Regional hospital supply depots are buying jointly, by open tender, a low-profile warehouse mobile robot. Pickers now walk the aisles. The robot is to drive under a stock rack, lift it, carry it to a picker and return it. Any face of the rack must be presentable, and the rack must keep its heading while the robot turns beneath it. Codes are already fixed to the floor and to the middle of each rack's underside. The area is fenced, and people enter only when the robots are stopped. Depot technicians do the servicing with hand tools.

The maker is a small plate-work and machine shop with two welders and €60,000 for all tooling.

| Need | Target or limit |
|---|---|
| Payload | 600 kg; centre up to 1,000 mm above the floor and 60 mm off the middle |
| Rack underside (existing) | 300 ± 5 mm above the floor |
| Rack feet when carried | at least 20 mm clear |
| Rack plan (existing) | 1,000 × 1,000 mm, 900 mm clear between legs |
| Robot height, lowered | at most 285 mm |
| Width; turning circle | at most 750 mm; 1,200 mm |
| Speed | at least 1.75 m/s empty, 0.8 m/s loaded |
| Raise a rack | within 4 s |
| Turn a rack a quarter | within 3 s |
| Floor | clean dry concrete, friction 0.5, steps up to 5 mm |
| Robot mass | at most 180 kg (mezzanine lift) |
| Supply | 48 V, one 8-hour shift |
| Safety | ISO 3691-4; a stop button at nose and tail |
| Worn drive tread | replaced within 30 minutes |
| Volume; price | 300 a year; at most €15,000 each |

## Design

**What the rack asks**

The lowest rack stands at 295 mm and the highest at 305. A deck at 270 passes under with 25 to spare. Raised by 60 to 330, it carries the highest rack's feet 25 clear. The lift therefore has 60 mm of stroke in a body with 25 mm of ground clearance.

I budget 150 kg for the robot, so 750 kg rolls: 7.36 kN. The lift raises about 650 kg with its own top: 6.4 kN. With the load's centre 880 mm above the side rockers' pivots, a stop at 0.5 m/s² shifts its line of force by 880 × 0.5/9.81 = 45 mm.

**Three choices that shape the robot**

| Choice | At the brief's limits | Verdict |
|---|---|---|
| Lift by four screw jacks | Four screws, four guides and a belt past wheel motors that reach to 86 mm from the middle | Too many precise parts for the price |
| Lift by toggles and one crank | One motor; about 210 N m | Chosen |
| Sprung drive wheels | A 5 mm step met from rest with 600 kg needs about 1.4 kN / 0.5 = 2.8 kN on them; the empty robot weighs 1.47 kN and would be lifted off its castors | Out |
| Drive wheels on rockers | Their load grows with the payload | Chosen |
| Turntable under the lift | Lift motor and cables turn with it, so it needs a slip ring | Out |
| Turntable on the lift | Nothing electric turns | Chosen |

**Keeping the drive wheels pressed down**

The frame stands on three pivots: one cross rocker 352 mm ahead of the axle, with two castors, and two side rockers 150 mm behind it. Each side rocker carries a drive wheel and a rear castor. With a centred load the side pivots take 352/502 = 70%. The drive wheels take 200/350 of that, so 40% of the weight.

The slanting sides of this triangle pass 155 mm from the centre. A straight stop with the load 60 off the worst way uses 45 × 0.44 + 60 = 80 mm. Starting at 0.5 m/s² uses 45 + 60 = 105 of the 150 mm behind the centre.

Each 190 mm wheel has a 750 W servo on a 15:1 planetary reducer: 3,000/15 = 200 rpm, or 2.0 m/s. Starting loaded needs 375 N plus about 150 N of rolling drag, or 25 N m a wheel. The drive gives 33 rated and 95 peak, within the reducer's 110.

**Lifting 600 kg in 60 mm**

Two pairs of 100 mm links stand at the front and two at the rear, with their knees joined by a middle frame. A crank of 24 mm throw pulls that frame forward through one rod. The leaning upper links push the top frame forward, so two 155 mm guide links hold it; it strays 3 mm in mid-stroke and none at the ends.

The lowest rack meets the deck after 25 mm. There the pull is 6.4 × 2 × 60/80 = 9.6 kN on a lever of 22 mm: about 210 N m, or an estimated 245 with friction. The same 750 W motor on a 125:1 reducer gives 260 rated and, for the seconds of a lift, 450 at peak, which the reducer is good for. At the top only about 23 N m remains for the brake to hold.

I size the rod for a full load on the lowered deck: 6.4 × 2 × 73.8/67.5 = 14 kN, not counting the guides' help. The reducer is rated for 6 kN radially, so the crank's drum runs in an 85 mm ball bearing (30 kN static) beside the rod. The bearing's middle is 20 mm from the rod's, so 280 N m of tilt still reaches drum and reducer. The reducer's maker must confirm that it bears its share, or the crank needs a second bearing.

**Turning the rack, not the cables**

A slewing ring with 144 teeth meets a 20-tooth pinion on a 20:1 reducer with a 400 W servo. A rack of 600 kg, one metre square, has 100 kg m² of inertia. The drive's 150 N m brings it to 60°/s in 0.7 s. The pinion needs 150/7.2 = 21 N m; its reducer gives 44. The rack camera looks up through the ring's bore and a 100 mm opening in the deck.

The deck is 15 mm aluminium with pockets in its underside. A solid steel plate of that size would weigh some 35 kg more than a solid aluminium one and break the 180 kg limit.

**Pieces that a plate shop can make**

An injection mould for a half-body cover would take more than the tooling money, so the large skins are vacuum-formed. Only tyre and light lens get injection moulds.

| Pieces | Material | Process and what it asks |
|---|---|---|
| Frame, rocker and top-frame plates | S355, 5 to 10 mm | Laser-cut, welded; pivot bores finished after welding |
| Cross rocker | S355 hollow section 50 × 30 × 4 | Sawn, milled through for its boss |
| Bosses, link tubes | S355 | Turned or faced, welded, then bored or reamed |
| Links, guide links, rod | S355, 15 mm | Plasma-cut, eyes bored or reamed |
| Middle bars | S355, 10 mm | Laser-cut, reamed in a jig |
| Pins, axles, knee shafts | 42CrMo4 | Turned, hardened, ground |
| Crank; pinion | 42CrMo4; 16MnCr5 | Turned and milled; hobbed and case-hardened |
| Hubs, wheel cores, crank housing | 6061-T6 | Turned, drilled |
| Tyres | TPU | Moulded onto the cores |
| Deck; bumper rails | 6061-T6; 6063-T6 | Routed; extruded and stretch-bent |
| Cover posts | 6061-T6 | Sawn hexagon, tapped |
| Brackets, guard, keeper | DC01, 2 to 3 mm | Laser-cut, bent where needed |
| Covers, fascia, bezel, surrounds | ABS | Vacuum-formed with draft, routed |
| Lenses; nose strips | PC; acrylic | Moulded; laser-cut |
| Pads, pane tapes | NBR, foam | Die-cut |
| Rating plate; boards | 5052; FR4 | Laser-cut; etched and placed |

Bought: motors, reducers, slewing ring, bearings, bushes, castors, battery, drivers, computer, scanner, cameras, safety relay and bumpers. Three of the four motors are alike, which keeps price and spares down.

**Cables that cross moving joints**

Power runs mainly along the right side and signals along the left. A tray over each drive motor holds the long runs. Cables to the rockers and to the lift's top hang in loops. The front cover's light leads have slack, so it lifts off before they are unplugged.

**Building and servicing**

The frame is welded and its pivots reamed in line. The linkage is built aside and lowered in, and its base axles are pushed through from the left. Side rockers, top frame, lift drive and cross rocker follow, then most electrics, bumpers and covers, with the deck last. A worn tread comes off with its core: jack the robot and undo four M8 screws. The hub stays on the reducer.

**Check against the brief**

| Target | Verdict |
|---|---|
| 600 kg, stability | Stability met by statics: starting uses 105 of 150 mm, and even a stop at 1 m/s² 90 × 0.44 + 60 = 100 of 155; strength to be tested |
| Friction 0.5 | With the load off centre, a stop at 1 m/s² would ask an estimated 0.45. At 0.5 m/s², still to be set, the lighter drive wheel brakes with 188 N under about 930 N, which asks 0.20. Empty, a stop at 2 m/s² would ask an estimated 300/(590 + 100) = 0.43; 1 m/s², also still to be set, asks 150/(590 + 50) = 0.23. Both are to be tested |
| Feet clear by 20 | 25 nominal; sag to be tested |
| Height 285; width 750 | Met: 270; 650 |
| 900 between rack legs | Met: 650 wide; turning, it reaches out 530 of the 450 × √2 = 636 mm to a corner leg |
| Turning circle 1,200 | Met: about 1,060, over the front stop button |
| Speed | Met: 2.0 m/s empty; limited to 1 m/s loaded |
| Raise in 4 s | Met: full speed takes 158/144 = 1.1 s; a gentler 3 s is yet to be set |
| Quarter turn in 3 s | Met: about 2.2 s |
| Any face; heading kept | Any face met: the ring turns endlessly. To keep the heading, the robot's own turn must be limited to the ring's 60°/s |
| Existing codes | A camera each for floor and rack; reading to be tested |
| 5 mm steps | Rolling: to be tested. From rest with 600 kg: missed; even with the load centred, the front castors ask about 1.5 kN and the tyres grip 1.2. A way round, not in the model yet, is to back off, turn round under the rack and cross tail first at 0.1 m/s: reversing presses the drive wheels down, so with the load centred the rear castors ask about 1.4 kN and the tyres grip 1.5. That thin margin, a load off centre and the jolt to the rack are to be tested. The miss stays open: the front castors need larger wheels, unless the buyer, still to be asked, agrees to tail first |
| Mass 180 kg | 150 budgeted; to be weighed |
| 48 V, 8 h | 48 V met; 1,440 Wh allows 180 W on average; to be tested |
| ISO 3691-4 | Missed: with the deck raised, teeth and links are open to a hand; the rest to be assessed |
| Stop at nose and tail | Met, but both are on the left |
| Tread in 30 minutes | To be tested |
| 300 a year | Not shown; welding hours per robot must be worked out for two welders |
| €15,000 | Not costed; served by plate work, formed covers, one lift motor and shared motors |
| €60,000 tooling | Not costed; served by formed covers and only two injection moulds |

Three weak spots remain. With the deck raised, a hand can reach the ring's teeth and the links, so the robot belongs in the fenced area. Technicians work inside that fence, so a skirt on the top frame must cover teeth and links over the whole stroke; its room inside the covers has to be worked out. With the deck down it must reach below 180 mm, but between the teeth and the covers' edge the cable trays stand up to 193.5, with cables on top. On dust, the lighter drive wheel could skid in a stop at 1 m/s² with the load off centre, so every loaded stop must be set to 0.5; the model still has 1. From 1 m/s that takes 2 s and 1 m; the safety relay must therefore take the torque off after 2.5 s, not the present 1.5, and with a rack the scanner must watch 1.5 m ahead. The empty robot could skid likewise at 2 m/s², its present setting, so its stops must come down to 1: from 2 m/s that takes 2 s and 2 m, and the scanner must watch 3 m ahead. Whether the tyres hold at those rates on a dusty floor is to be tested. The side rocker's weld at the castor shelf is the hardest-worked joint; its fatigue life must be tested.

The model that follows still lacks the skirt. I won't release it until it has one, the miss at the 5 mm step is settled, stops and relay are reset, and price and tooling are costed.

design.py (build123d, millimetres) builds the pieces and their assembly, and ends with product, the parts list, where each made piece names the folder of its shop programs. Its other words: bodies: what moves as one, the first standing still; joins: how the copies of a body hold; joints: a tree, each at 0 in the pose drawn; stops: copies that meet at the end of a range; loops: pins that close a linkage; couples: gears, screws, belts and cables; rolls: how it runs on the floor; cables: drawn only; order: each copy with the way it comes from, and how far; show: about six seconds of the product at work; along: threaded on before the wire is fixed; carries: the load of its use; yearly: how many are made in a year; spec: the ratings, loads, sizes and flows of such a product; turn: leaves its place by turning; drives: what moves each axis; tools: tool points with their payload. Part 1 of 4:

FILE: design.py
"""Under-rack lifting robot, 600 kg class: two drive wheels on rockers, a crank-driven toggle lift and a turntable."""

import functools
import math

from build123d import *


STAND = (Align.CENTER, Align.CENTER, Align.MIN)
HANG = (Align.CENTER, Align.CENTER, Align.MAX)
SIDES = (1, -1)  # left, right
PITCH = {3: 0.5, 4: 0.7, 5: 0.8, 6: 1, 8: 1.25, 10: 1.5, 12: 1, 19: 1, 22: 1.5}  # ISO coarse threads; fine ones on switches
CLEAR = {3: 3.4, 4: 4.5, 5: 5.5, 6: 6.6, 8: 9, 10: 11}  # ISO 273 clearance holes
SINK = 2.24  # ISO 10642 head, in screw diameters
M8_BORE, M8_BORE_DEPTH = 14, 8.5  # counterbore for ISO 4762 M8
LEAD_IN = 0.5
EDGE_BREAK = 0.3  # on cut edges that a hand meets
ROOT_R = 0.5  # at the shoulders of hardened pins
CENTRE_HOLE = (4, 3.46)  # 60 degrees, for the tailstock
END_PLAY, PLATE_PLAY = 0.1, 0.3  # at each face: between machined parts; between rolled or welded plates
GLUE = 0.2
JOINT_GAP, LAP_GAP = 0.4, 0.6  # in holes and in slots that a welded neighbour sits in


def polar(radius, angle, centre=(0, 0)):
    return (centre[0] + radius * math.cos(math.radians(angle)), centre[1] + radius * math.sin(math.radians(angle)))


def circle_of(diameter, count, start=0, centre=(0, 0)):
    return [polar(diameter / 2, start + k * 360 / count, centre) for k in range(count)]


def corners_of(length, width, centre=(0, 0)):
    return [(centre[0] + a * length / 2, centre[1] + b * width / 2) for a, b in ((1, 1), (-1, 1), (-1, -1), (1, -1))]


def mirrored(points):
    return [(x, side * y) for x, y in points for side in SIDES]


# Covers
HALF_LENGTH, HALF_WIDTH = 472, 315  # at the rim
NOSE_R, CORNER_R, SHOULDER_R = 780, 80, 14
COVER_BOTTOM, COVER_TOP = 58, 240
DRAFT = 1.5
NOSE_FALL_X, NOSE_FALL, NOSE_BLEND = 340, 9, 200  # the top falls toward the nose
WALL, REAR_WALL, SURROUND_WALL = 3, 3.3, 2.8  # the mean walls that sheets of 5, 6 and 4 draw down to
COVER_GAP = 8  # between front and rear cover
ARCH_R = 115  # leaves the wheel surround its travel
WELL_R, PINION_WELL_R = 220, 68  # opening under the deck, a finger's 25 clear of the top plate
FASCIA_WALL, FASCIA_LAP, FASCIA_CORNER_R = 2.8, 10, 18
FASCIA_TOP_X, FASCIA_KNEE_Z, FASCIA_FOOT_X, FASCIA_BOTTOM = 100, COVER_TOP - SHOULDER_R, 220, 81
FASCIA_SKIN = WALL + GLUE  # its outside, as an inset of the covers' shape
DOCK_X, DOCK_WIDTH, DOCK_BOTTOM = -455, 140, 125  # recess in the tail
DOCK_DRAFT, DOCK_CORNER_R, DOCK_FLOOR_R, DOCK_EDGE_R = 2, 8, 5, 5
SOCKET_Z, SOCKET_HOLE = 172, 25
SCAN_Z = 145
SCAN_WINDOW, SCAN_WINDOW_R = (410, 50), 10  # it ends short of the stop button
NOSE_POCKET, NOSE_POCKET_AT = (96, 28), (-188, 191)  # on the right, with a rib between it and the scanner's window
NOSE_WINDOWS = [((0, SCAN_Z), SCAN_WINDOW), (NOSE_POCKET_AT, NOSE_POCKET)]
BEZEL_WALL, BEZEL_LAP, BEZEL_DEPTH, BEZEL_SLOPE, BEZEL_R, BEZEL_EDGE_R = 2.3, 8, 12, 20, 5, 4
BEZEL_SKIN = FASCIA_SKIN + FASCIA_WALL + GLUE
BEZEL_Y = (NOSE_POCKET_AT[0] - NOSE_POCKET[0] / 2 - BEZEL_LAP, SCAN_WINDOW[0] / 2 + BEZEL_LAP)
BEZEL_Z = (SCAN_Z - SCAN_WINDOW[1] / 2 - BEZEL_LAP, NOSE_POCKET_AT[1] + NOSE_POCKET[1] / 2 + BEZEL_LAP / 2)  # it ends under the shoulder
SCAN_SLOT = (344, 26)
LIGHT_ANGLE, LIGHT_Z = 67, 152  # on the front corners
LENS_LENGTH, LENS_WIDTH, LENS_HEIGHT, LENS_WALL, LENS_DRAFT = 114, 15, 4.8, 2, 2
LENS_FLANGE, LENS_PLAY, LENS_SEAT = (22, 118), 0.4, 3.7  # the seat lies this far under the fascia's outside
LENS_BOSS_D, LENS_BOSS_PITCH, LENS_BOSS_DROP, LENS_PILOT, LENS_PILOT_DEPTH = 5.8, 100, 4.5, 2.3, 7
STRIP_X, STRIP_WIDTH, STRIP_LENGTH, STRIP_T = 432, 30, 178, 1.5  # red strip on the nose
BAND_WIDTH, BAND_SEAM = 15, 0.3  # smoked band ahead of it
BAND_SCREW_AT = (-BAND_WIDTH / 2, 21)
BUTTON_Y, BUTTON_Z = 234, 162
PANEL_ANGLE, PANEL_INSET, PANEL_LEAN, PANEL_T = 14, 19, 2, 5  # a fixed panel each side of the tail; it leans out toward the cover
PANEL_OUTLINE = [(-45, 30), (20, 30), (64, 120), (64, 215), (-50, 215), (-50, 120)]  # outboard, and above the floor
PANEL_PLACES = {"outer": (26, 170), "upper": (-20, 190), "lower": (-20, 148)}
PANEL_WINDOW, PANEL_WINDOW_AT, PANEL_WINDOW_R = (94, 76), (196, 168), 10  # in the rear cover
PANEL_HOLE, START_HOLE = 22.5, 19.5  # IEC 60947 22 mm devices; 19 mm push button
FRONT_POSTS = mirrored([(135, 262), (305, 258)])
REAR_POSTS = mirrored([(-113, 240), (-285, 160)])
POST_FLATS, POST_THREAD = 12, 12

# Bumpers: insets are measured inward from the covers' rim
BUMPER_END, BUMPER_RUN_ON, BUMPER_GAP = 127, 25, 3  # the rubber runs on past its rail, and ends along the wheel surround
BUMPER_OUT, BUMPER_BOTTOM, BUMPER_R = 10, 26, 8
RAIL_TOP, RAIL_T, RAIL_LIP, RAIL_WEB, RAIL_FOOT = 57.5, 3, -1, 3, 16
RAIL_SCREW_INSET, RAIL_SCREW_X, RAIL_SCREW_Y = 11, (150, 290), (0, 125)
RAIL_CABLE_AT, RAIL_CABLE_HOLE = (185, 44), 7

# Deck
DECK_HALF_LENGTH, DECK_HALF_WIDTH, DECK_CORNER_R = 417, 291, 48
DECK_Z, DECK_T, PAD_T = 250, 15, 5
DECK_SCREWS = circle_of(304, 6)
DECK_DOWELS = circle_of(304, 2, 90)
DECK_FIT, DECK_SLOT, DECK_SLOT_DEPTH = 8.02, 10, 9  # the deck slips onto one dowel with a hole, and onto the other with a slot in line with both
CAMERA_OPENING = 100
PANE_T, PANE_LAP, PANE_PLAY, TAPE_T = 3, 5, 1, 1  # each camera looks through a glass pane, sealed all round on foam tape
DECK_PANE_D = CAMERA_OPENING + 2 * PANE_LAP
REBATE_D, REBATE_DEPTH = DECK_PANE_D + 2 * PANE_PLAY, TAPE_T + PANE_T  # the pane lies flush in the deck, and the pad laps its rim
DECK_HUB_R, DECK_RIM, DECK_RIB, DECK_RIB_ANGLES = 196, 18, 18, (0, 22, 46, 90, 134, 158)
POCKET_DEPTH, POCKET_R = 8, 12
RATING_X, RATING_WINDOW, RATING_PLATE = 345, (82, 108), (78, 104, 0.5)
ZERO_AT = (-62, 0)  # zero switch and its target

# Wheels
AXLE_Z, WHEEL_D, WHEEL_W, WHEEL_FACE = 95, 190, 50, 324
WHEEL_POSE = 13
TYRE_SET_BACK, TYRE_R = 1, 4
CORE_D, CORE_LIP_D, CORE_DISH_D, CORE_DISH = 154, 138, 128, 3
CORE_RECESS_D, CORE_RECESS = 136, 33
CORE_RIM_D, CORE_RIM_W = 175, 40  # the tread is moulded round this rim and down both its flanks
HUB_D, HUB_SPIGOT, HUB_PLAY = 92, 13, 0.05
HUB_FLANGE_D, HUB_FLANGE_T, HUB_PILOT = 132, 12, 4
HUB_SCREWS, HUB_DOWELS, HUB_DOWEL = circle_of(70, 6, 30), circle_of(66, 2), 5
HUB_DOWEL_SEAT = 4.98  # press fit
WHEEL_SCREWS, WHEEL_BORE_DEPTH = circle_of(110, 4), 9
SURROUND_R, SURROUND_BOTTOM, SURROUND_FACE_R, SURROUND_FALL = 124, 28, 108, 4
SURROUND_DEPTH, SURROUND_MOUTH_R, SURROUND_FLOOR_R, SURROUND_HOLE_R, SURROUND_BEND = 57, 102, 99, 66, 4
SURROUND_SCREWS = [polar(78, angle) for angle in (30, 90, 150)]

# Frame
GROUND_CLEARANCE, BASE_T, PLATE_T, WEB_T = 25, 5, 10, 6
FLOOR = GROUND_CLEARANCE + BASE_T
RIB_TOP, SPINE_Y, SPINE_END = 96, 70, 392
REAR_X, CROSS_X, WEB_X = -246, -88, 160  # back faces of the cross members
POST_Y, POST_FOOT_X, POST_ROOT_R = 140, -150, 10  # the post leans clear of the rear top axle's way in
CHEEK_FOOT_X, CHEEK_EYE_R = -200, 25
WHEEL_WELL = (200, 230)  # its length, and where it begins
CASTOR_WELL_D = 138
CAMERA_WELL, CAMERA_WELL_R = 64, 4  # square
BATTERY_WELL = (90, 200)
GRILLE_HOLE, GRILLE_D = 10, 34  # under the speaker
CABLE_HOLE_AT, SPINE_GROMMET = (70, 60), (24, 36)  # its bore, across its lips
LIGHTENING_D, LIGHTENING_X = 32, (-195, -20)
ACCESS_D = 28  # in posts and cheeks, for the line reamer and the rear base axle
BRACE_TOP, BRACE_LAP = 160, 4  # web and pivot lug brace the left spine's crown this high
WEB_TOP, WEB_STEP_Y = 86, 14  # the rod passes over the web's low part
LUG_TOP, LUG_TOP_WIDTH, LUG_WINDOW = 174, 84, (90, 36)
STOP_PAD, REST_PAD_X = (30, PLATE_T, 5), (20, -170)

# Rockers and castors
ROCKER_Y, ROCKER_PIVOT, ROCKER_SWING = 256, (-150, 120), 3  # the pivots are the frame's rear tipping line
ROCKER_HEAD_R, ROCKER_LOBE_R = 70, 10
ARM_TOP, ARM_BELLY, ARM_BELLY_X, ARM_KNEE_X, ARM_TIP = 150, 70, -115, -280, 15
ARM_CREST, ARM_CREST_X = 190, -330  # the arm keeps its depth over the knee, as the castor stands inboard and twists it
FORK_NECK, FORK_PRONG, FORK_PLAY, FORK_SHORT = 32, 20, 6, 2  # its prongs end short of the wheel surround
BOSS_D, BOSS_LENGTH = 40, 40
ROCKER_BUSH = (25, 28, 16.5, 35)  # bore, outside, length, flange
ROCKER_PIN_D, ROCKER_PIN_HEAD = 24.97, (34, 3)
ROCKER_GROOVE = 23.9  # DIN 471, 25 mm
# Shim rings of DIN 988, picked from 0.1 to 2 thick on assembly, take up what the welded plates stray: one each side of the cross rocker's boss,
# and two under each rocker's circlip.
SHIM, CLIP_SHIMS = (35, 25, 1.5), 2  # outside, bore, thickness on a true frame
FRONT_CASTOR, REAR_CASTOR = (352, 175), (-350, 212)
CROSS_TUBE, CROSS_MITRE, CROSS_SWING = (50, 30, 4), 45, 3.2  # EN 10219 hollow section: height, width, wall
CASTOR_H, CASTOR_WHEEL_D, CASTOR_WIDTH, CASTOR_TRAIL = 100, 75, 50, 20
CASTOR_PLATE, CASTOR_PLATE_T, CASTOR_RACE_D, CASTOR_RACE_H, CASTOR_WEB, CASTOR_AXLE = 84, 6, 64, 8, 12, 12
CASTOR_SCREWS = corners_of(64, 64)
CASTORS = mirrored([FRONT_CASTOR, REAR_CASTOR])
ROCKER_FACE = ROCKER_Y + PLATE_T
SHELF_TOP = CASTOR_H + PLATE_T
BUSH_WALL = 1.5
CHEEK_Y = ROCKER_FACE - BOSS_LENGTH - BUSH_WALL - PLATE_PLAY - PLATE_T
LUG_REACH = BOSS_LENGTH / 2 + BUSH_WALL + PLATE_PLAY + SHIM[2]
LUG_X = (FRONT_CASTOR[0] - LUG_REACH - PLATE_T, FRONT_CASTOR[0] + LUG_REACH)
CROSS_PIVOT_Z, CROSS_END = SHELF_TOP + CROSS_TUBE[0] / 2, FRONT_CASTOR[1] + CASTOR_PLATE / 2
CROSS_STOP_Z = CROSS_PIVOT_Z - CROSS_TUBE[0] / 2 / math.cos(math.radians(CROSS_SWING)) - (SPINE_Y + PLATE_T) * math.tan(math.radians(CROSS_SWING))
PAD_SEAT_Z = CROSS_STOP_Z - STOP_PAD[2]  # the tube meets the pad on a spine at full swing
STOP_X = CROSS_X + WEB_T / 2
WHEEL_TRAVEL = -ROCKER_PIVOT[0] * math.sin(math.radians(ROCKER_SWING))

# Servo motors: flange, pilot, bolt circle, screw, shaft, shaft length, body length
MOTOR_750 = (80, 70, 90, 6, 19, 32, 136)
MOTOR_400 = (80, 70, 90, 5, 14, 28, 100)
MOTOR_FLANGE_T, MOTOR_PILOT_H, MOTOR_PLUG_D, MOTOR_PLUG_H, MOTOR_PLUGS = 8, 3, 15, 18, (-35, -65)
RUNNING_GAP = 0.3  # between the fixed and the turning part of a bought unit

# Reducers: nose, nose length, flange, flange thickness, body, length behind the mounting face, output, output face
DRIVE_REDUCER = (96, 35, 130, 12, 92, 34, 86, 43)
LIFT_REDUCER = (100, 15, 150, 10, 108, 80, 96, 16)
TURN_REDUCER = (50, 5, 64, 16, 60, 70, 20, 11)
DRIVE_RATIO, LIFT_RATIO, TURN_RATIO = 15, 125, 20
DRIVE_SCREWS, LIFT_SCREWS, TURN_SCREWS = circle_of(114, 8, 22.5), circle_of(130, 6), circle_of(70, 4, 45)
NOSE_PLAY = 0.04

# Lift
STROKE = 60
TOGGLE_X, BASE_PIVOT_Z, TOP_PIVOT_Z = (140, -140), 52, 187
LINK_LENGTH, LINK_WIDTH, LINK_T = 100, 36, 15
LINK_BUSH, KNEE_BUSH = (20, 23, 16.5, 30), (30, 34, 16, 42)
LINK_ROOT, LINK_TOE, LINK_EYE_R = 32, 10, 24  # a toggle link's width at its tube, where its saddle ends, and its eye
LINK_FACED, LINK_SPOT_D, LINK_PLAY = 14, 54, 0.5  # the eye is faced to this thickness; play at each bush's flange
TUBE_D, TOP_RIB_Y = 35, 76
PIN_SEAT, PIN_JOURNAL, PIN_HEAD, PIN_TAIL, PIN_CHAMFER = 20.03, 19.97, (26, 3), 3.4, 0.8
PIN_GROOVE, GROOVE_W, CLIP_T = 19, 1.3, 1.2  # DIN 471, 20 mm
PLATE_OVER = 1.2  # room at a circlip for each rolled plate behind it, which EN 10029 lets be 1.0 over
GUIDE_LENGTH, GUIDE_PIN, GUIDE_LUG_W = 155, (55, 167), 60
EYE_R, PIN_BOSS, BOSS_EYE_R = 20, (32, 26), 23  # round an axle; a link pin's boss
KNEE_D = 29.95
CRANK_AT, THROW, CRANK_COLLAR = (242, 110), 24, (25, 3)
CRANK_PIN_D, CRANK_BORE_DEPTH = 19.98, 8  # g6, it slides into the ball joint; counterbores of the crank's screws
CRANK_CIRCLE, CRANK_PILOT = 63, (40, 3)  # bolt circle and pilot of ISO 9409-1-63
CRANK_SCREWS, CRANK_DOWEL = [polar(CRANK_CIRCLE / 2, side * angle) for angle in (45, 90, 135) for side in SIDES], (-CRANK_CIRCLE / 2, 0)
CRANK_BEARING, BEARING_RING, BEARING_EDGE = (85, 120, 18), 5.5, 1  # 61917
DRUM_D, BEARING_SEAT = 84.97, 119.98  # g6, which slides in by hand, and M7, pressed at the bench
HOUSING_D, HOUSING_THREAD, HOUSING_FLAT = 148, 23, (66, 10)  # the flat clears the cross pin: from the axis, deep
KEEPER_BORE, KEEPER_T = 111, 2  # a ring that holds the bearing's outer ring against its shoulder
KEEPER_SCREWS, KEEPER_THREAD = circle_of(132, 6, 30), 9  # sunk, so that the rod passes over them
ROD_LENGTH, ROD_WIDTH = 153, 52
BALL_JOINT = (20, 35, 16, 12, 29)  # GE 20: bore, outside, inner width, outer width, ball
BALL_SEAT, BALL_SHOULDER = 34.96, 32
REDUCER_SEAT_R = 80
TOP_Z, TOP_R, TOP_HOLE_D, TOP_RIB_DEPTH, TOP_LAND, TONGUE_W = 211, 148, 150, 24, 6, 86
DOWEL, DOWEL_SEAT = 8, 7.98
DIAMOND_HEAD, DIAMOND_PLAY, DIAMOND_FLANK = 7, 0.03, 30  # a diamond pin's head: its length, its play in an H7 hole, the slope of its flanks
DIAMOND_LAND = {HUB_DOWEL: 1.5, DOWEL: 1.8}
FIXTURE_HOLES = corners_of(310, 100)  # for the milling fixture
SPINE_FACE = SPINE_Y + PLATE_T
LINK_EYE = (0, LINK_LENGTH)
LINK_STEP = LINK_PLAY + KNEE_BUSH[2]  # room that one link takes on a knee shaft
UPPER_LINK_Y, LOWER_LINK_Y = SPINE_Y - LINK_STEP, SPINE_Y - 2 * LINK_STEP  # the eyes' inner faces
BASE_TUBE_LENGTH, TOP_TUBE_LENGTH = (2 * (y - LINK_PLAY - BUSH_WALL) for y in (SPINE_Y, TOP_RIB_Y))
GUIDE_POST = (GUIDE_PIN[0] - math.sqrt(GUIDE_LENGTH**2 - (STROKE / 2) ** 2), GUIDE_PIN[1] + STROKE / 2)
CRANK_Y = SPINE_FACE - LIFT_REDUCER[7]
BEARING_Y = BALL_JOINT[2] / 2 + CRANK_COLLAR[1]  # the rod runs on the robot's centre line, and the bearing right beside it
CRANK_T, HOUSING_LENGTH = CRANK_Y - BEARING_Y, SPINE_Y - BEARING_Y


def knee(x, lifted=0):
    """Where a toggle's two links meet."""
    rise = (TOP_PIVOT_Z + lifted - BASE_PIVOT_Z) / 2
    return (x - math.sqrt(LINK_LENGTH**2 - rise**2), BASE_PIVOT_Z + rise)


def crank_angle(lifted):
    dx, dz = (a - b for a, b in zip(knee(TOGGLE_X[0], lifted), CRANK_AT))
    reach = math.hypot(dx, dz)
    return math.degrees(math.atan2(dz, dx) - math.acos((reach**2 + THROW**2 - ROD_LENGTH**2) / (2 * reach * THROW)))


CRANK_PIN = polar(THROW, crank_angle(0), CRANK_AT)
CRANK_SWEEP = round(crank_angle(0) - crank_angle(STROKE), 1)

# Turntable
MODULE, RING_TEETH, PINION_TEETH, BACKLASH = 2.5, 144, 20, 0.15
RING_BORE, RING_TRACK, RING_H, RING_SEAT_Z = 228, 280, 26, 220
RING_SCREWS, RING_BORE_DEPTH, RING_DOWELS = circle_of(252, 8, 22.5), 9.5, circle_of(252, 2)
# The ring's second dowel is a diamond pin, relieved toward the first, which takes up the scatter of their distance; its head stands on the seat.
RING_DOWEL_SHANK, RING_DOWEL_SEAT, RING_DOWEL_PLAY = 6, 5.98, 0.1
PINION_ANGLE, PINION_H, PINION_BORE, PINION_RECESS = -42.5, 25, 14, (22, 4.5)
KEY, KEYWAY_TO = (5, 16, 3), 9.3  # DIN 6885 A: width, length, depth in the shaft; floor of the hub's keyway
PINION_AT = polar(MODULE * (RING_TEETH + PINION_TEETH) / 2, PINION_ANGLE)

# Sheet brackets
THIN, THICK = 2, 3  # bent with an inside radius of one thickness
BRIDGE_TOP, BRIDGE_SPAN, BRIDGE_FEET, BRIDGE_W = 94, 80, 128, 56
BRIDGE_SCREWS, BRIDGE_X = corners_of(36, 112), (0, 418)  # under the floor camera and the scanner
LENS_HOLE, SENSOR_SCREWS = 25, corners_of(30, 30)
CAMERA_SCREWS = SENSOR_SCREWS[::2]
TRAY_D, TRAY_SCREWS, TRAY_CABLE_AT, TRAY_CABLE_HOLE = 186, circle_of(168, 2), (0, -54), 12
GROMMET, GROMMET_LIP = (8, 16), 2  # its bore, across its lips
SWITCH_BRACKET_AT, SWITCH_BRACKET_W, SWITCH_BRACKET_FOOT, LIFT_SWITCH_Z = (-58, 51), 36, 34, (105, 164)  # each sees the middle bar over the last 7 of the stroke
SWITCH_BRACKET_SCREWS = [(-11, -25), (11, -25)]
RETAINER_X, RETAINER_W, RETAINER_TOP, RETAINER_FOOT = -396, 240, 200, 36
RETAINER_SCREWS, RETAINER_SLOT, BATTERY_SCREWS = mirrored([(-24, 56)]), 10, [(y, 90) for y in (100, -100)]
RETAINER_WINDOW, RETAINER_WINDOW_Z = (110, 60), 96
CLINCH_NUT, CLINCH_SHANK = (7.9, 2), (5.4, 0.9)  # self-clinching M4
SHELF_X, SHELF_SIZE, SHELF_LIP = 360, (104, 390), 14
SHELF_SCREW_Y, STANDOFF_D, STANDOFF_H = 28, 4.2, 10
GUARD, GUARD_Z, GUARD_NOTCH = (380, 46), 149, 38  # closes the way from the scanner's slot to the lift
GUARD_SCREWS = [(side * 36, GUARD_Z) for side in SIDES]
CABLE_TRAY_AT, CABLE_TRAY_W, CABLE_TRAY_TOP, CABLE_TRAY_FOOT, CABLE_TRAY_ARM = (-50, 196), 40, 193.5, 29, 140  # over each drive motor
CABLE_TRAY_SCREWS, CABLE_TRAY_TIES, TOP_TIE_AT = mirrored([(-21, 11)]), (25, 125), (-38, -42)
TIE_LOOP, TIE_STRAP, TIE_HEAD = (26, 22), (4.8, 1.3), (7.9, 8, 5.6)
TIE_HOLES = mirrored([(0, (TIE_LOOP[0] + TIE_STRAP[1]) / 2)])

# Electrics; a housing is length, width, height, with an ear at each end
EAR, EAR_T = 10, 3
BATTERY, BATTERY_PAD = (147, 290, 170), (24, 3)
DRIVER, DRIVERS_AT = (110, 30, 80), [(242, -34), *((215, -198 - 36 * k) for k in range(3))]  # turn, lift, left, right
DRIVER_PLUGS = {"encoder": -44, "motor": -22, "supply": 0, "safe": 22, "bus": 44}
POWER_BOX, POWER_BOX_AT = (76, 44, 66), (-190, -110)
CONVERTER, CONVERTER_AT = (68, 44, 45), (-190, 110)
CHOPPER, CHOPPER_AT = (36, 50, 74), (-205, -182)
RELAY, RELAY_AT = (90, 45, 80), (168, 215)
SPEAKER, SPEAKER_AT = (66, 66, 33), (105, 200)
FUSE, FUSE_Y = (50, 26, 26), -88
CHARGE_RELAY, CHARGE_RELAY_Y = (46, 32, 32), 88
RETAINER_DEVICE_Z = 155
SOCKET, CONTACT_PITCH, CONTACT_D = (62, 34, 47), 34, 16
PLUG, PLUG_H = (14, 14), 12
COMPUTER, COMPUTER_Y, COMPUTER_SCREWS = (90, 140, 42), -118, corners_of(66, 116)
COMPUTER_PORTS, PORT_Z, ANTENNA = {"rack camera": 54, "floor camera": 27, "service": 0, "scanner": -27}, 24, (9, 80)
CAMERA, CAMERA_LENS, CAMERA_PLUG_Z = (44, 44, 30), (22, 16), -22
SCANNER, SCANNER_HEAD = (56, 56, 38), (50, 30)
PROXIMITY_D, PROXIMITY_L, SENSING_GAP, THIN_NUT = 12, 45, 2, (18, 6)
LIFT_SENSING_GAP = 2.5  # the middle frame floats sideways in the links' play
BOARD_T, SPACER = 1.6, (6, 4)
IO_BOARD, IO_BOARD_Y, IO_SCREWS = (90, 140), 118, corners_of(72, 128)
IO_PLUGS = {**{name: (-38, 12 * k - 48) for k, name in enumerate(
    ["zero", "rack light", "floor light", "lift low", "lift high", "speaker", "battery", "charge", "supply"])},
    "bus": (-20, -62), "computer": (-2, -62), "right light": (18, -62), "relay": (-8, 62), "left light": (18, 62)}
LIGHT_BOARD, RING_LIGHT_D, RING_LIGHT_PLUG = (18, 112), 72, (0, -29)
SHELF_SCREWS = mirrored([(x + PLATE_T / 2 - SHELF_X, SHELF_SCREW_Y) for x in LUG_X])


# Places
def facing(origin, way, x_dir=(1, 0, 0)):
    return Location(Plane(origin, x_dir=x_dir, z_dir=way))


def along_y(point, y, side, toward=None):
    """A piece whose z runs outward on that side from y, at a point (x, z); its x looks toward another."""
    aim = (toward[0] - point[0], 0, toward[1] - point[1]) if toward else (1, 0, 0)
    return facing((point[0], side * y, point[1]), (0, side, 0), aim)


def lengthwise(y, side, thickness=PLATE_T):
    """A plate drawn in (x, z), whose inner face stands at y on that side."""
    return Location(Plane.XZ.offset(-side * y - thickness * (side > 0)))


def crosswise(x):
    """A plate drawn in (y, z), whose back face stands at x."""
    return Location(Plane.YZ.offset(x))


FLIP = Rot(180, 0, 0)


def on_wall(centre, radius, angle, z, inset):
    """A frame on the covers' drafted wall, with z along its normal and y upward."""
    lean = math.radians(DRAFT)
    x, y = polar(radius - inset - (z - COVER_BOTTOM) * math.tan(lean), angle, centre)
    return facing((x, y, z), (*polar(math.cos(lean), angle), math.sin(lean)), (*polar(1, angle + 90), 0))


def on_nose(y, z, inset):
    return on_wall((HALF_LENGTH - NOSE_R, 0), NOSE_R, math.degrees(math.asin(y / NOSE_R)), z, inset)


def on_panel(side, outboard=0, z=FLOOR):
    """A frame on the outer face of a control panel, with z along its normal and y upward."""
    angle, lean = 180 - side * PANEL_ANGLE, math.radians(PANEL_LEAN)
    foot = polar(NOSE_R - PANEL_INSET, angle, (NOSE_R - HALF_LENGTH, 0))
    return facing((*foot, FLOOR), (*polar(math.cos(lean), angle), -math.sin(lean)), (*polar(1, angle + 90), 0)) * Pos(-side * outboard, z - FLOOR)


def on_corner(side, inset):
    y = HALF_WIDTH - CORNER_R
    x = HALF_LENGTH - NOSE_R + math.sqrt((NOSE_R - CORNER_R) ** 2 - y**2)
    return on_wall((x, side * y), CORNER_R, side * LIGHT_ANGLE, LIGHT_Z, inset)


def ears_of(size):
    return [(way * (size[0] + EAR) / 2, 0) for way in SIDES]


def points_of(place, points, z=0):
    return [place * Pos(*point, z) for point in points]


def plan_of(places):
    return [(place.position.X, place.position.Y) for place in places]


def on_retainer(y, z, x_dir):
    return facing((RETAINER_X - THICK, y, z), (-1, 0, 0), x_dir)


FLOOR_DEVICES = [*((Pos(*at, FLOOR), DRIVER) for at in DRIVERS_AT), (Pos(*POWER_BOX_AT, FLOOR), POWER_BOX), (Pos(*CONVERTER_AT, FLOOR), CONVERTER),
                 (Pos(*RELAY_AT, FLOOR) * Rot(0, 0, 90), RELAY), (Pos(*SPEAKER_AT, FLOOR) * Rot(0, 0, 90), SPEAKER),
                 (Pos(*CHOPPER_AT, FLOOR) * Rot(0, 0, 90), CHOPPER)]
RETAINER_DEVICES = [(on_retainer(0, SOCKET_Z, (0, 1, 0)), SOCKET), (on_retainer(FUSE_Y, RETAINER_DEVICE_Z, (0, 0, 1)), FUSE),
                    (on_retainer(CHARGE_RELAY_Y, RETAINER_DEVICE_Z, (0, 0, 1)), CHARGE_RELAY)]
FLOOR_DEVICE_SCREWS = [at for place, size in FLOOR_DEVICES for at in points_of(place, ears_of(size), EAR_T)]
RETAINER_DEVICE_SCREWS = [at for place, size in RETAINER_DEVICES for at in points_of(place, ears_of(size), EAR_T)]
BRIDGES = [Pos(x, 0, FLOOR) for x in BRIDGE_X]
BRIDGE_FOOT_SCREWS = [at for place in BRIDGES for at in points_of(place, BRIDGE_SCREWS, THIN)]
SWITCH_BRACKET = Pos(*SWITCH_BRACKET_AT, FLOOR)
CABLE_TRAYS = [Pos(*at, FLOOR) for at in mirrored([CABLE_TRAY_AT])]
BRACKET_SCREWS = [*points_of(SWITCH_BRACKET, SWITCH_BRACKET_SCREWS, THICK), *(at for tray in CABLE_TRAYS for at in points_of(tray, CABLE_TRAY_SCREWS, THICK))]
TOP_TIE_HOLES = plan_of(points_of(Pos(*TOP_TIE_AT), TIE_HOLES))
RETAINER = Pos(RETAINER_X, 0, FLOOR)
ENDS = [Rot(0, 0, 0), Rot(0, 0, 180)]
RAIL_SCREWS = [*mirrored((x, HALF_WIDTH - RAIL_SCREW_INSET) for x in RAIL_SCREW_X),
               *((HALF_LENGTH - NOSE_R + math.sqrt((NOSE_R - RAIL_SCREW_INSET) ** 2 - y**2), y) for y in (-RAIL_SCREW_Y[1], *RAIL_SCREW_Y))]
RAIL_SCREW_PLACES = [at for end in ENDS for at in points_of(end, RAIL_SCREWS, FLOOR + RAIL_T)]
NOSE_TOP = Pos(NOSE_FALL_X, 0, COVER_TOP) * Rot(0, NOSE_FALL, 0) * Pos(STRIP_X - NOSE_FALL_X, 0, -FASCIA_SKIN)
BAND = NOSE_TOP * Pos(BAND_SEAM + BAND_WIDTH, 0)
BAND_SCREW = BAND * Pos(*BAND_SCREW_AT)
FRONT_STOP = on_nose(BUTTON_Y, BUTTON_Z, FASCIA_SKIN)
REAR_STOP, MANUAL_SOCKET, START_BUTTON = (on_panel(1, *at) for at in PANEL_PLACES.values())
MAIN_SWITCH, SERVICE_SOCKET, RELEASE_BUTTON = (on_panel(-1, *at) for at in PANEL_PLACES.values())


# Shared features
def rims(builder, *diameters):
    """The round edges of those diameters."""
    return [edge for edge in builder.edges().filter_by(GeomType.CIRCLE) if any(abs(2 * edge.radius - d) < 0.001 for d in diameters)]


def top_rims(builder, *diameters):
    return ShapeList(rims(builder, *diameters)).group_by(Axis.Z)[-1]


def bowed(half_length, half_width, corner_r, inset=0):
    """The plan of body and deck: straight sides and bowed ends."""
    with BuildSketch() as plan:
        Rectangle(4 * half_length, 2 * (half_width - inset))
        for way in SIDES:
            with Locations(Location((way * (half_length - NOSE_R), 0), 90)):
                Circle(NOSE_R - inset, mode=Mode.INTERSECT)
        fillet([v for v in plan.vertices() if abs(abs(v.Y) - half_width + inset) < 0.001], corner_r - inset)
    return plan.sketch


def body_plan(inset):
    return bowed(HALF_LENGTH, HALF_WIDTH, CORNER_R, inset)


def deck_plan(inset=0):
    return bowed(DECK_HALF_LENGTH, DECK_HALF_WIDTH, DECK_CORNER_R, inset)


def tapped_hole(d, depth):
    """A blind thread below z = 0, drilled three pitches deeper."""
    core, deep = d - PITCH[d], depth + 3 * PITCH[d]
    with BuildPart() as hole:
        Cylinder(d / 2, depth, align=HANG)
        Cylinder(core / 2, deep, align=HANG)
        with Locations((0, 0, -deep)):
            Cone(0, core / 2, core / 2 / math.tan(math.radians(59)), align=HANG)
    return hole.part


def folded(points, thickness, width, plane):
    """A strip that is bent along a middle line in a plane."""
    with BuildPart() as strip:
        with BuildSketch(plane):
            with BuildLine():
                FilletPolyline(*points, radius=1.5 * thickness)
            trace(line_width=thickness)
        extrude(amount=width / 2, both=True)
    return strip.part


def bored_tube(outside, length, bore):
    with BuildPart() as tube:
        Cylinder(outside / 2, length, align=STAND)
        Hole(bore / 2)
        chamfer(rims(tube, bore), LEAD_IN)
    return tube.part


def turned_pin(start, steps, grooves, centres=0):
    """Steps (diameter, length) along z from start, with circlip grooves (z, diameter) and chamfered tips."""
    with BuildPart() as pin:
        z = start
        for diameter, length in steps:
            with Locations((0, 0, z)):
                Cylinder(diameter / 2, length, align=STAND)
            z += length
        fillet([edge for face in pin.faces().filter_by(Plane.XY) for root in face.inner_wires() for edge in root.edges()
                if face.outer_wire().edge().radius > edge.radius + ROOT_R], ROOT_R)
        ends = pin.edges().filter_by(GeomType.CIRCLE).sort_by(Axis.Z)
        chamfer([ends[-1], *([ends[0]] if steps[0][0] <= steps[1][0] else [])], PIN_CHAMFER)
        for z, diameter in grooves:
            with BuildSketch(Plane.XY.offset(z)):
                Circle(diameter)
                Circle(diameter / 2, mode=Mode.SUBTRACT)
            extrude(amount=GROOVE_W, mode=Mode.SUBTRACT)
        for end in [Pos(0, 0, start + sum(length for _, length in steps)), Pos(0, 0, start) * FLIP][:centres]:
            with Locations(end):
                Cone(0, CENTRE_HOLE[0] / 2, CENTRE_HOLE[1], align=HANG, mode=Mode.SUBTRACT)
    return pin.part


def gear_outline(teeth):
    """Involute teeth of 20 degrees, the first on +x."""
    pitch_r, angle = MODULE * teeth / 2, math.radians(20)
    base_r, tip_r, root_r = pitch_r * math.cos(angle), pitch_r + MODULE, pitch_r - 1.25 * MODULE

    def half_tooth(r):
        slope = math.acos(min(base_r / r, 1))
        return math.degrees((math.pi * MODULE / 2 - BACKLASH) / (2 * pitch_r) + math.tan(angle) - angle - math.tan(slope) + slope)

    flank_r = max(base_r, root_r + 0.4 * MODULE)
    root_half = 180 / teeth - math.degrees((math.pi / 4 - 1.25 * math.tan(angle)) * MODULE / pitch_r)
    with BuildSketch() as outline:
        with BuildLine() as tooth:
            for way in SIDES:
                ThreePointArc(*(polar(r, way * half_tooth(r)) for r in (flank_r, pitch_r, tip_r)))
                TangentArc(polar(flank_r, way * half_tooth(flank_r)), polar(root_r, way * root_half), tangent=polar(-1, way * half_tooth(flank_r)))
            RadiusArc(polar(tip_r, half_tooth(tip_r)), polar(tip_r, -half_tooth(tip_r)), tip_r)
            RadiusArc(polar(root_r, 360 / teeth - root_half), polar(root_r, root_half), root_r)
            edges = tooth.edges()
            add([edge.rotate(Axis.Z, k * 360 / teeth) for k in range(1, teeth) for edge in edges])
        make_face()
    return outline.sketch


# Skin
@functools.cache
def hull(inset, below=0):
    """The covers' shape, so far inside their outside; it may run on below their rim."""
    with BuildPart() as shape:
        plan = Pos(0, 0, COVER_BOTTOM - below) * body_plan(inset - below * math.tan(math.radians(DRAFT)))
        extrude(plan, amount=COVER_TOP + WALL - COVER_BOTTOM + below, dir=(0, 0, 1), taper=DRAFT)
        with BuildSketch(Plane.XZ) as side:
            top, fall = COVER_TOP - inset, math.radians(NOSE_FALL)
            crease = NOSE_FALL_X - inset * math.tan(fall / 2)
            Polygon((-NOSE_R, top), (-NOSE_R, -below), (crease + (top + below) / math.tan(fall), -below), (crease, top), align=None)
            fillet(side.vertices().sort_by_distance((crease, top, 0))[0], NOSE_BLEND - inset)
        extrude(amount=2 * HALF_WIDTH, both=True, mode=Mode.INTERSECT)
        tops = [face for face in shape.faces() if face.normal_at().Z > 0.5]
        fillet([edge for face in tops for edge in face.edges() if sum(edge in other.edges() for other in tops) == 1], SHOULDER_R - inset)
    return shape.part


def tail_hull(inset, below=0):
    """The same with the docking recess."""
    with BuildPart() as recess:
        with BuildSketch(Plane.XY.offset(DOCK_BOTTOM - inset)):
            with Locations((DOCK_X + inset, 0)):
                RectangleRounded(DOCK_WIDTH, DOCK_WIDTH + 2 * inset, DOCK_CORNER_R + inset, align=(Align.MAX, Align.CENTER))
        extrude(amount=COVER_TOP, taper=-DOCK_DRAFT)
        fillet(recess.faces().sort_by(Axis.Z)[0].edges(), DOCK_FLOOR_R + inset)
    with BuildPart() as shape:
        add(hull(inset, below))
        add(recess.part, mode=Mode.SUBTRACT)
        fillet(new_edges(hull(inset, below), recess.part, combined=shape.part), DOCK_EDGE_R - inset)
    return shape.part


def fascia_zone(inset):
    """The fascia's outline, seen from the side."""
    with BuildSketch() as zone:
        Polygon((FASCIA_TOP_X, 2 * COVER_TOP), (FASCIA_TOP_X, FASCIA_KNEE_Z), (FASCIA_FOOT_X, FASCIA_BOTTOM),
                (2 * HALF_LENGTH, FASCIA_BOTTOM), (2 * HALF_LENGTH, 2 * COVER_TOP), align=None)
        if inset:
            offset(amount=-inset, kind=Kind.INTERSECTION)
        fillet(zone.vertices().sort_by_distance((FASCIA_FOOT_X, FASCIA_BOTTOM, 0))[0], FASCIA_CORNER_R - inset)
    return zone.sketch


def well():
    """The opening that the top frame and the pinion rise through."""
    with BuildSketch() as opening:
        Circle(WELL_R)
        with Locations(PINION_AT):
            Circle(PINION_WELL_R)
    return opening.sketch


def arch():
    """The opening for a wheel, seen from the side."""
    with BuildSketch() as opening:
        SlotCenterPoint((0, 0), (0, AXLE_Z), 2 * ARCH_R)
    return opening.sketch


def make_rear_cover():
    with BuildPart() as cover:
        add(tail_hull(0))
        add(tail_hull(REAR_WALL, WALL), mode=Mode.SUBTRACT)
        split(bisect_by=Plane.YZ.offset(-COVER_GAP / 2), keep=Keep.BOTTOM)
        extrude(well(), amount=DECK_Z, dir=(0, 0, 1), mode=Mode.SUBTRACT)
        extrude(Plane.XZ * arch(), amount=2 * HALF_WIDTH, both=True, mode=Mode.SUBTRACT)
        with BuildSketch(Plane.YZ.offset(-HALF_LENGTH)):
            with Locations((0, SOCKET_Z)), GridLocations(CONTACT_PITCH, 0, 2, 1):
                Circle(SOCKET_HOLE / 2)
            with Locations(*((side * PANEL_WINDOW_AT[0], PANEL_WINDOW_AT[1]) for side in SIDES)):
                RectangleRounded(*PANEL_WINDOW, PANEL_WINDOW_R)
        extrude(amount=HALF_LENGTH / 2, mode=Mode.SUBTRACT)
        with Locations(*points_of(Location(), REAR_POSTS, COVER_TOP)):
            Hole(CLEAR[5] / 2, 2 * WALL)
    return cover.part


def make_front_cover():
    with BuildPart() as cover:
        add(hull(0))
        add(hull(WALL, WALL), mode=Mode.SUBTRACT)
        split(bisect_by=Plane.YZ.offset(COVER_GAP / 2), keep=Keep.TOP)
        extrude(well(), amount=DECK_Z, dir=(0, 0, 1), mode=Mode.SUBTRACT)
        extrude(Plane.XZ * arch(), amount=2 * HALF_WIDTH, both=True, mode=Mode.SUBTRACT)
        extrude(Plane.XZ * fascia_zone(0), amount=2 * HALF_WIDTH, both=True, mode=Mode.SUBTRACT)
    return cover.part


def make_fascia():
    with BuildPart() as fascia:
        add(hull(FASCIA_SKIN))
        add(hull(FASCIA_SKIN + FASCIA_WALL, WALL), mode=Mode.SUBTRACT)
        extrude(Plane.XZ * fascia_zone(-FASCIA_LAP), amount=2 * HALF_WIDTH, both=True, mode=Mode.INTERSECT)
        extrude(well(), amount=DECK_Z, dir=(0, 0, 1), mode=Mode.SUBTRACT)
        with BuildSketch(Plane.YZ):
            for centre, size in NOSE_WINDOWS:
                with Locations(centre):
                    RectangleRounded(*size, SCAN_WINDOW_R)
        extrude(amount=2 * HALF_LENGTH, mode=Mode.SUBTRACT)
        with BuildSketch(*(on_corner(side, FASCIA_SKIN) for side in SIDES)):
            SlotOverall(LENS_LENGTH + 2 * LENS_PLAY, LENS_WIDTH + 2 * LENS_PLAY, rotation=90)
        extrude(amount=2 * WALL, both=True, mode=Mode.SUBTRACT)
        with Locations(*points_of(Location(), FRONT_POSTS, COVER_TOP - FASCIA_SKIN)):
            Hole(CLEAR[5] / 2, 2 * WALL)
        with Locations(FRONT_STOP):
            Cylinder(PANEL_HOLE / 2, 4 * WALL, mode=Mode.SUBTRACT)
        with Locations(BAND_SCREW):
            Hole(CLEAR[3] / 2, 2 * WALL)
    return fascia.part


def nose_recess(centre, window, inset):
    """The hollow behind a window in the nose, about the nose's own axis; its walls slope by BEZEL_SLOPE all round."""
    (y, z), slope, reach = centre, math.radians(BEZEL_SLOPE), 2 * BEZEL_DEPTH
    half_length, half_height = (size / 2 - 2 + inset * math.tan(math.pi / 4 - slope / 2) for size in window)
    mouth_r = NOSE_R - BEZEL_SKIN - (z - COVER_BOTTOM) * math.tan(math.radians(DRAFT))
    floor_r, narrowing = mouth_r - BEZEL_DEPTH - inset, BEZEL_DEPTH * math.tan(slope)
    with BuildPart() as recess:
        with BuildSketch(Plane.XZ):
            Polygon(*((r, z + way * (half_height - narrowing + (r - floor_r) * math.tan(slope)))
                      for r, way in ((floor_r, 1), (floor_r, -1), (floor_r + reach, -1), (floor_r + reach, 1))), align=None)
        revolve(axis=Axis.Z)
        with BuildSketch():
            Polygon(*((math.sqrt(mouth_r**2 - (y + way * half_length) ** 2) - inset + run, y + way * (half_length + run * math.tan(slope)))
                      for run, way in ((-reach, 1), (-reach, -1), (2 * reach, -1), (2 * reach, 1))), align=None)
        extrude(amount=COVER_TOP, mode=Mode.INTERSECT)
        fillet([edge for edge in recess.edges() if min(math.hypot(v.X, v.Y) for v in edge.vertices()) < floor_r + 1], BEZEL_R + inset)
    return recess.part


def bezel_hull(inset):
    """The nose with the scanner's recess and the pocket in it."""
    with BuildPart() as shape:
        add(hull(BEZEL_SKIN + inset))
        for centre, window in NOSE_WINDOWS:
            add(Pos(HALF_LENGTH - NOSE_R, 0, 0) * nose_recess(centre, window, inset), mode=Mode.SUBTRACT)
        fillet([edge for face in shape.faces() for mouth in face.inner_wires() for edge in mouth.edges()], BEZEL_EDGE_R - inset)
    return shape.part


def make_scanner_bezel():
    with BuildPart() as bezel:
        add(bezel_hull(0))
        with BuildSketch(Plane.YZ):
            with Locations((BEZEL_Y[0], BEZEL_Z[0])):
                Rectangle(*(end - start for start, end in (BEZEL_Y, BEZEL_Z)), align=Align.MIN)
            with Locations((0, SCAN_Z)):
                RectangleRounded(*SCAN_SLOT, SCAN_WINDOW_R, mode=Mode.SUBTRACT)
        extrude(amount=2 * HALF_LENGTH, mode=Mode.INTERSECT)
        add(bezel_hull(BEZEL_WALL), mode=Mode.SUBTRACT)
    return bezel.part


def lens_dome(inset):
    with BuildPart() as dome:
        with BuildSketch(Plane.XY.offset(-inset)):
            SlotOverall(LENS_LENGTH - 2 * inset, LENS_WIDTH - 2 * inset, rotation=90)
        extrude(amount=LENS_HEIGHT, taper=LENS_DRAFT)
        fillet(dome.faces().sort_by(Axis.Z)[-1].edges(), 1.5 - inset / 2)
    return dome.part


def lens_bosses():
    with BuildPart() as bosses:
        with BuildSketch(Plane.XY.offset(-LENS_BOSS_DROP)):
            with GridLocations(0, LENS_BOSS_PITCH, 1, 2):
                Circle(LENS_BOSS_D / 2)
        extrude(amount=LENS_BOSS_DROP + LENS_HEIGHT - LENS_WALL / 2, taper=-1)
        with Locations((0, 0, -LENS_BOSS_DROP)), GridLocations(0, LENS_BOSS_PITCH, 1, 2):
            Cylinder(LENS_PILOT / 2, LENS_PILOT_DEPTH, align=STAND, mode=Mode.SUBTRACT)
    return bosses.part


def make_light_lens():
    with BuildPart() as lens:
        with BuildSketch():
            RectangleRounded(*LENS_FLANGE, 6)
        extrude(amount=-LENS_WALL, taper=-LENS_DRAFT)
        add(lens_dome(0))
        add(lens_dome(LENS_WALL), mode=Mode.SUBTRACT)
        add(lens_bosses())
        fillet([edge for face in lens.faces().filter_by(Plane.XY) if 0 <= face.center().Z < LENS_HEIGHT for root in face.inner_wires() for edge in root.edges()], LENS_WALL / 4)
    return lens.part


def nose_strip(radius, width):
    """A bowed strip, whose front edge passes through the origin."""
    with BuildPart() as strip:
        with BuildSketch() as flat:
            with Locations(Location((-radius, 0), 90)):
                Circle(radius)
                Circle(radius - width, mode=Mode.SUBTRACT)
            Rectangle(HALF_LENGTH, STRIP_LENGTH, mode=Mode.INTERSECT)
            fillet(flat.vertices(), 2)
        extrude(amount=STRIP_T)
    return strip.part

def make_top_strip():
    return nose_strip(NOSE_R, STRIP_WIDTH)


def make_top_band():
    with BuildPart() as band:
        add(nose_strip(NOSE_R + BAND_SEAM + BAND_WIDTH, BAND_WIDTH))
        with Locations(BAND_SCREW_AT):
            Hole(CLEAR[3] / 2)
    return band.part


def surround_line():
    """The middle of the surround's wall, as (radius, depth) from the rocker's face."""
    face, slope = SURROUND_DEPTH - SURROUND_WALL / 2, SURROUND_FALL / (SURROUND_R - SURROUND_FACE_R)
    with BuildLine() as line:
        FilletPolyline((0, SURROUND_WALL / 2), (SURROUND_FLOOR_R, SURROUND_WALL / 2), (SURROUND_MOUTH_R, face), (SURROUND_FACE_R, face),
                       (SURROUND_R + SURROUND_WALL, face - SURROUND_FALL - SURROUND_WALL * slope), radius=SURROUND_BEND)
    return line.line


def make_wheel_surround():
    with BuildPart() as surround:
        with BuildSketch(Plane.XZ):
            trace(surround_line(), line_width=SURROUND_WALL)
        revolve(axis=Axis.Z)
        with BuildSketch():
            Circle(SURROUND_R)
            Circle(SURROUND_HOLE_R, mode=Mode.SUBTRACT)
            with Locations(*SURROUND_SCREWS):
                Circle(CLEAR[5] / 2, mode=Mode.SUBTRACT)
            with Locations((0, SURROUND_BOTTOM - AXLE_Z)):
                Rectangle(2 * SURROUND_R, SURROUND_R, align=(Align.CENTER, Align.MAX), mode=Mode.SUBTRACT)
        extrude(amount=2 * SURROUND_DEPTH, both=True, mode=Mode.INTERSECT)
    return surround.part


def bumper_path(end=BUMPER_END):
    """The rim of the front half, from the right wheel round the nose to the left."""
    with BuildSketch() as half:
        add(body_plan(0))
        split(bisect_by=Plane.YZ.offset(end), keep=Keep.TOP)
    return Wire([edge for edge in half.edges() if edge.center().X > end + 1])


def bumper_start(end=BUMPER_END):
    return Plane((end, -HALF_WIDTH, 0), x_dir=(0, 1, 0), z_dir=(1, 0, 0))


RAIL_SECTION = [(RAIL_WEB, FLOOR), (RAIL_FOOT, FLOOR), (RAIL_FOOT, FLOOR + RAIL_T), (RAIL_WEB + RAIL_T, FLOOR + RAIL_T),
                (RAIL_WEB + RAIL_T, RAIL_TOP), (RAIL_LIP, RAIL_TOP), (RAIL_LIP, RAIL_TOP - RAIL_T), (RAIL_WEB, RAIL_TOP - RAIL_T)]


def make_bumper_rail():
    with BuildPart() as rail:
        with BuildSketch(bumper_start()):
            Polygon(*RAIL_SECTION, align=None)
        sweep(path=bumper_path())
        with Locations(*points_of(Location(), RAIL_SCREWS, FLOOR + RAIL_T)):
            Hole(CLEAR[3] / 2, RAIL_T)
        with Locations(along_y(RAIL_CABLE_AT, 0, 1)):
            Cylinder(RAIL_CABLE_HOLE / 2, 2 * HALF_WIDTH, mode=Mode.SUBTRACT)
    return rail.part


def make_bumper():
    with BuildPart() as bumper:
        with BuildSketch(bumper_start(BUMPER_END - BUMPER_RUN_ON)) as section:
            with Locations((-BUMPER_OUT, BUMPER_BOTTOM)):
                Rectangle(BUMPER_OUT + RAIL_WEB - END_PLAY, RAIL_TOP - RAIL_T - END_PLAY - BUMPER_BOTTOM, align=Align.MIN)
            fillet(section.vertices().group_by(Axis.X)[0], BUMPER_R)
        sweep(path=bumper_path(BUMPER_END - BUMPER_RUN_ON))
        with BuildSketch(Plane.XZ):
            with Locations((0, AXLE_Z)):
                SlotCenterToCenter(2 * WHEEL_TRAVEL, 2 * (SURROUND_R + BUMPER_GAP), rotation=90)
        extrude(amount=2 * HALF_WIDTH, both=True, mode=Mode.SUBTRACT)
    return bumper.part


def cover_post(length):
    with BuildPart() as post:
        with BuildSketch():
            RegularPolygon(POST_FLATS / 2, 6, major_radius=False)
        extrude(amount=length)
        with Locations(Pos(0, 0, length), FLIP):
            add(tapped_hole(5, POST_THREAD), mode=Mode.SUBTRACT)
    return post.part


FRONT_POST_LENGTH, REAR_POST_LENGTH = COVER_TOP - FASCIA_SKIN - FASCIA_WALL - FLOOR, COVER_TOP - REAR_WALL - FLOOR


def make_front_post():
    return cover_post(FRONT_POST_LENGTH)


def make_rear_post():
    return cover_post(REAR_POST_LENGTH)


# Deck
def deck_pockets():
    with BuildSketch() as pockets:
        add(deck_plan(DECK_RIM))
        Circle(DECK_HUB_R, mode=Mode.SUBTRACT)
        for angle in DECK_RIB_ANGLES:
            Rectangle(4 * DECK_HALF_LENGTH, DECK_RIB, rotation=angle, mode=Mode.SUBTRACT)
        offset(amount=-POCKET_R)
        offset(amount=POCKET_R)
    return pockets.sketch


def deck_slot(inset=0):
    with BuildSketch() as slot:
        with Locations(DECK_DOWELS[1]):
            SlotOverall(DECK_SLOT - 2 * inset, DECK_FIT - 2 * inset, rotation=90)
    return slot.sketch


def make_deck():
    with BuildPart() as deck:
        with BuildSketch():
            add(deck_plan())
            Circle(CAMERA_OPENING / 2, mode=Mode.SUBTRACT)
            with Locations(ZERO_AT):
                Circle(6 / 2, mode=Mode.SUBTRACT)
            with Locations(DECK_DOWELS[0]):
                Circle(DECK_FIT / 2, mode=Mode.SUBTRACT)
        extrude(amount=DECK_T)
        extrude(deck_pockets(), amount=POCKET_DEPTH, dir=(0, 0, 1), mode=Mode.SUBTRACT)
        extrude(deck_slot(), amount=DECK_SLOT_DEPTH, dir=(0, 0, 1), mode=Mode.SUBTRACT)
        with Locations((0, 0, DECK_T)):
            Hole(REBATE_D / 2, REBATE_DEPTH)
        with Locations(*points_of(Location(), DECK_SCREWS, DECK_T)):
            CounterBoreHole(CLEAR[8] / 2, M8_BORE / 2, M8_BORE_DEPTH)
    return deck.part


def make_deck_pad():
    with BuildPart() as pad:
        with BuildSketch():
            add(deck_plan())
            Circle(CAMERA_OPENING / 2, mode=Mode.SUBTRACT)
            with Locations(*DECK_SCREWS):
                Circle(M8_BORE / 2, mode=Mode.SUBTRACT)
            with Locations((RATING_X, 0)):
                RectangleRounded(*RATING_WINDOW, 3, mode=Mode.SUBTRACT)
        extrude(amount=PAD_T)
    return pad.part


def make_rating_plate():
    with BuildPart() as plate:
        with BuildSketch():
            RectangleRounded(*RATING_PLATE[:2], 2)
        extrude(amount=RATING_PLATE[2])
    return plate.part


# Camera windows
def camera_well(lap=0):
    """The floor camera's opening in the base plate, or the outline that laps it."""
    with BuildSketch() as opening:
        RectangleRounded(CAMERA_WELL + 2 * lap, CAMERA_WELL + 2 * lap, CAMERA_WELL_R + lap)
    return opening.sketch


def make_floor_pane():
    with BuildPart() as pane:
        extrude(camera_well(PANE_LAP), amount=PANE_T)
    return pane.part


def make_floor_pane_tape():
    with BuildPart() as tape:
        with BuildSketch():
            add(camera_well(PANE_LAP))
            add(camera_well(), mode=Mode.SUBTRACT)
        extrude(amount=TAPE_T)
    return tape.part


def make_deck_pane():
    with BuildPart() as pane:
        Cylinder(DECK_PANE_D / 2, PANE_T, align=STAND)
    return pane.part


def make_deck_pane_tape():
    with BuildPart() as tape:
        Cylinder(DECK_PANE_D / 2, TAPE_T, align=STAND)
        Hole(CAMERA_OPENING / 2)
    return tape.part


# Wheels
HUB_Y = ROCKER_Y + DRIVE_REDUCER[7] - HUB_PILOT


def core_rim():
    with BuildPart() as rim:
        with Locations((0, 0, WHEEL_W / 2)):
            Cylinder(CORE_RIM_D / 2, CORE_RIM_W)
        chamfer(rims(rim, CORE_RIM_D), LEAD_IN)
        Hole(CORE_D / 2)
    return rim.part


def make_wheel_core():
    with BuildPart() as core:
        with BuildSketch(Plane.XZ):
            Polygon((CORE_RECESS_D / 2, 0), (CORE_D / 2, 0), (CORE_D / 2, WHEEL_W), (CORE_LIP_D / 2, WHEEL_W), (CORE_DISH_D / 2, WHEEL_W - CORE_DISH),
                    (HUB_D / 2, WHEEL_W - CORE_DISH), (HUB_D / 2, CORE_RECESS), (CORE_RECESS_D / 2, CORE_RECESS), align=None)
        revolve(axis=Axis.Z)
        chamfer(rims(core, CORE_D, HUB_D), LEAD_IN)
        add(core_rim())
        with Locations(*points_of(Location(), WHEEL_SCREWS, WHEEL_W - CORE_DISH)):
            CounterBoreHole(CLEAR[8] / 2, M8_BORE / 2, WHEEL_BORE_DEPTH)
        chamfer([*top_rims(core, M8_BORE), ShapeList(rims(core, CORE_RECESS_D)).sort_by(Axis.Z)[0]], EDGE_BREAK)
    return core.part


def make_tyre():
    with BuildPart() as tyre:
        with Locations((0, 0, WHEEL_W / 2)):
            Cylinder(WHEEL_D / 2, WHEEL_W - 2 * TYRE_SET_BACK)
        fillet(rims(tyre, WHEEL_D), TYRE_R)
        Hole(CORE_D / 2)
        add(core_rim(), mode=Mode.SUBTRACT)
    return tyre.part


def make_hub():
    with BuildPart() as hub:
        Cylinder(HUB_FLANGE_D / 2, HUB_FLANGE_T, align=STAND)
        Cylinder((HUB_D - HUB_PLAY) / 2, HUB_FLANGE_T + HUB_SPIGOT, align=STAND)
        Cylinder(DRIVE_REDUCER[6] / 2, HUB_PILOT, align=STAND, mode=Mode.SUBTRACT)
        chamfer([*top_rims(hub, HUB_D - HUB_PLAY), ShapeList(rims(hub, DRIVE_REDUCER[6])).sort_by(Axis.Z)[0]], LEAD_IN)
        with Locations(*points_of(Location(), HUB_SCREWS, HUB_FLANGE_T + HUB_SPIGOT)):
            CounterBoreHole(CLEAR[8] / 2, M8_BORE / 2, M8_BORE_DEPTH)
        with Locations(*HUB_DOWELS):
            Hole(HUB_DOWEL_SEAT / 2)
        with Locations(*WHEEL_SCREWS):
            Hole(8 / 2)
        chamfer([*top_rims(hub, M8_BORE), *rims(hub, HUB_FLANGE_D)], EDGE_BREAK)
    return hub.part


# Frame
def base_threads():
    """The tapped holes in the base plate, by screw size."""
    return {3: plan_of(RAIL_SCREW_PLACES), 4: plan_of([*FLOOR_DEVICE_SCREWS, *BRIDGE_FOOT_SCREWS, *BRACKET_SCREWS]),
            5: plan_of(points_of(RETAINER, RETAINER_SCREWS))}


def make_base_plate():
    with BuildPart() as base:
        with BuildSketch():
            add(body_plan(RAIL_WEB))
            with Locations(*mirrored([(0, WHEEL_WELL[1] + HALF_WIDTH / 2)])):
                RectangleRounded(WHEEL_WELL[0], HALF_WIDTH, 12, mode=Mode.SUBTRACT)
            with Locations((REAR_X - BATTERY[0] / 2, 0)):
                RectangleRounded(*BATTERY_WELL, 12, mode=Mode.SUBTRACT)
            add(camera_well(), mode=Mode.SUBTRACT)
            with Locations(*CASTORS):
                Circle(CASTOR_WELL_D / 2, mode=Mode.SUBTRACT)
            with Locations(SPEAKER_AT, *circle_of(GRILLE_D, 6, centre=SPEAKER_AT)):
                Circle(GRILLE_HOLE / 2, mode=Mode.SUBTRACT)
        extrude(amount=BASE_T)
        chamfer(base.faces().sort_by(Axis.Z)[0].edges(), EDGE_BREAK)
        for size, points in base_threads().items():
            with Locations(*(at * FLIP for at in points_of(Location(), points))):
                CounterSinkHole(size / 2, size / 2 + EDGE_BREAK, counter_sink_angle=90)
        with Locations(*(at * FLIP for at in points_of(Location(), FRONT_POSTS + REAR_POSTS))):
            CounterSinkHole(CLEAR[5] / 2, SINK * 5 / 2, counter_sink_angle=90)
    return base.part
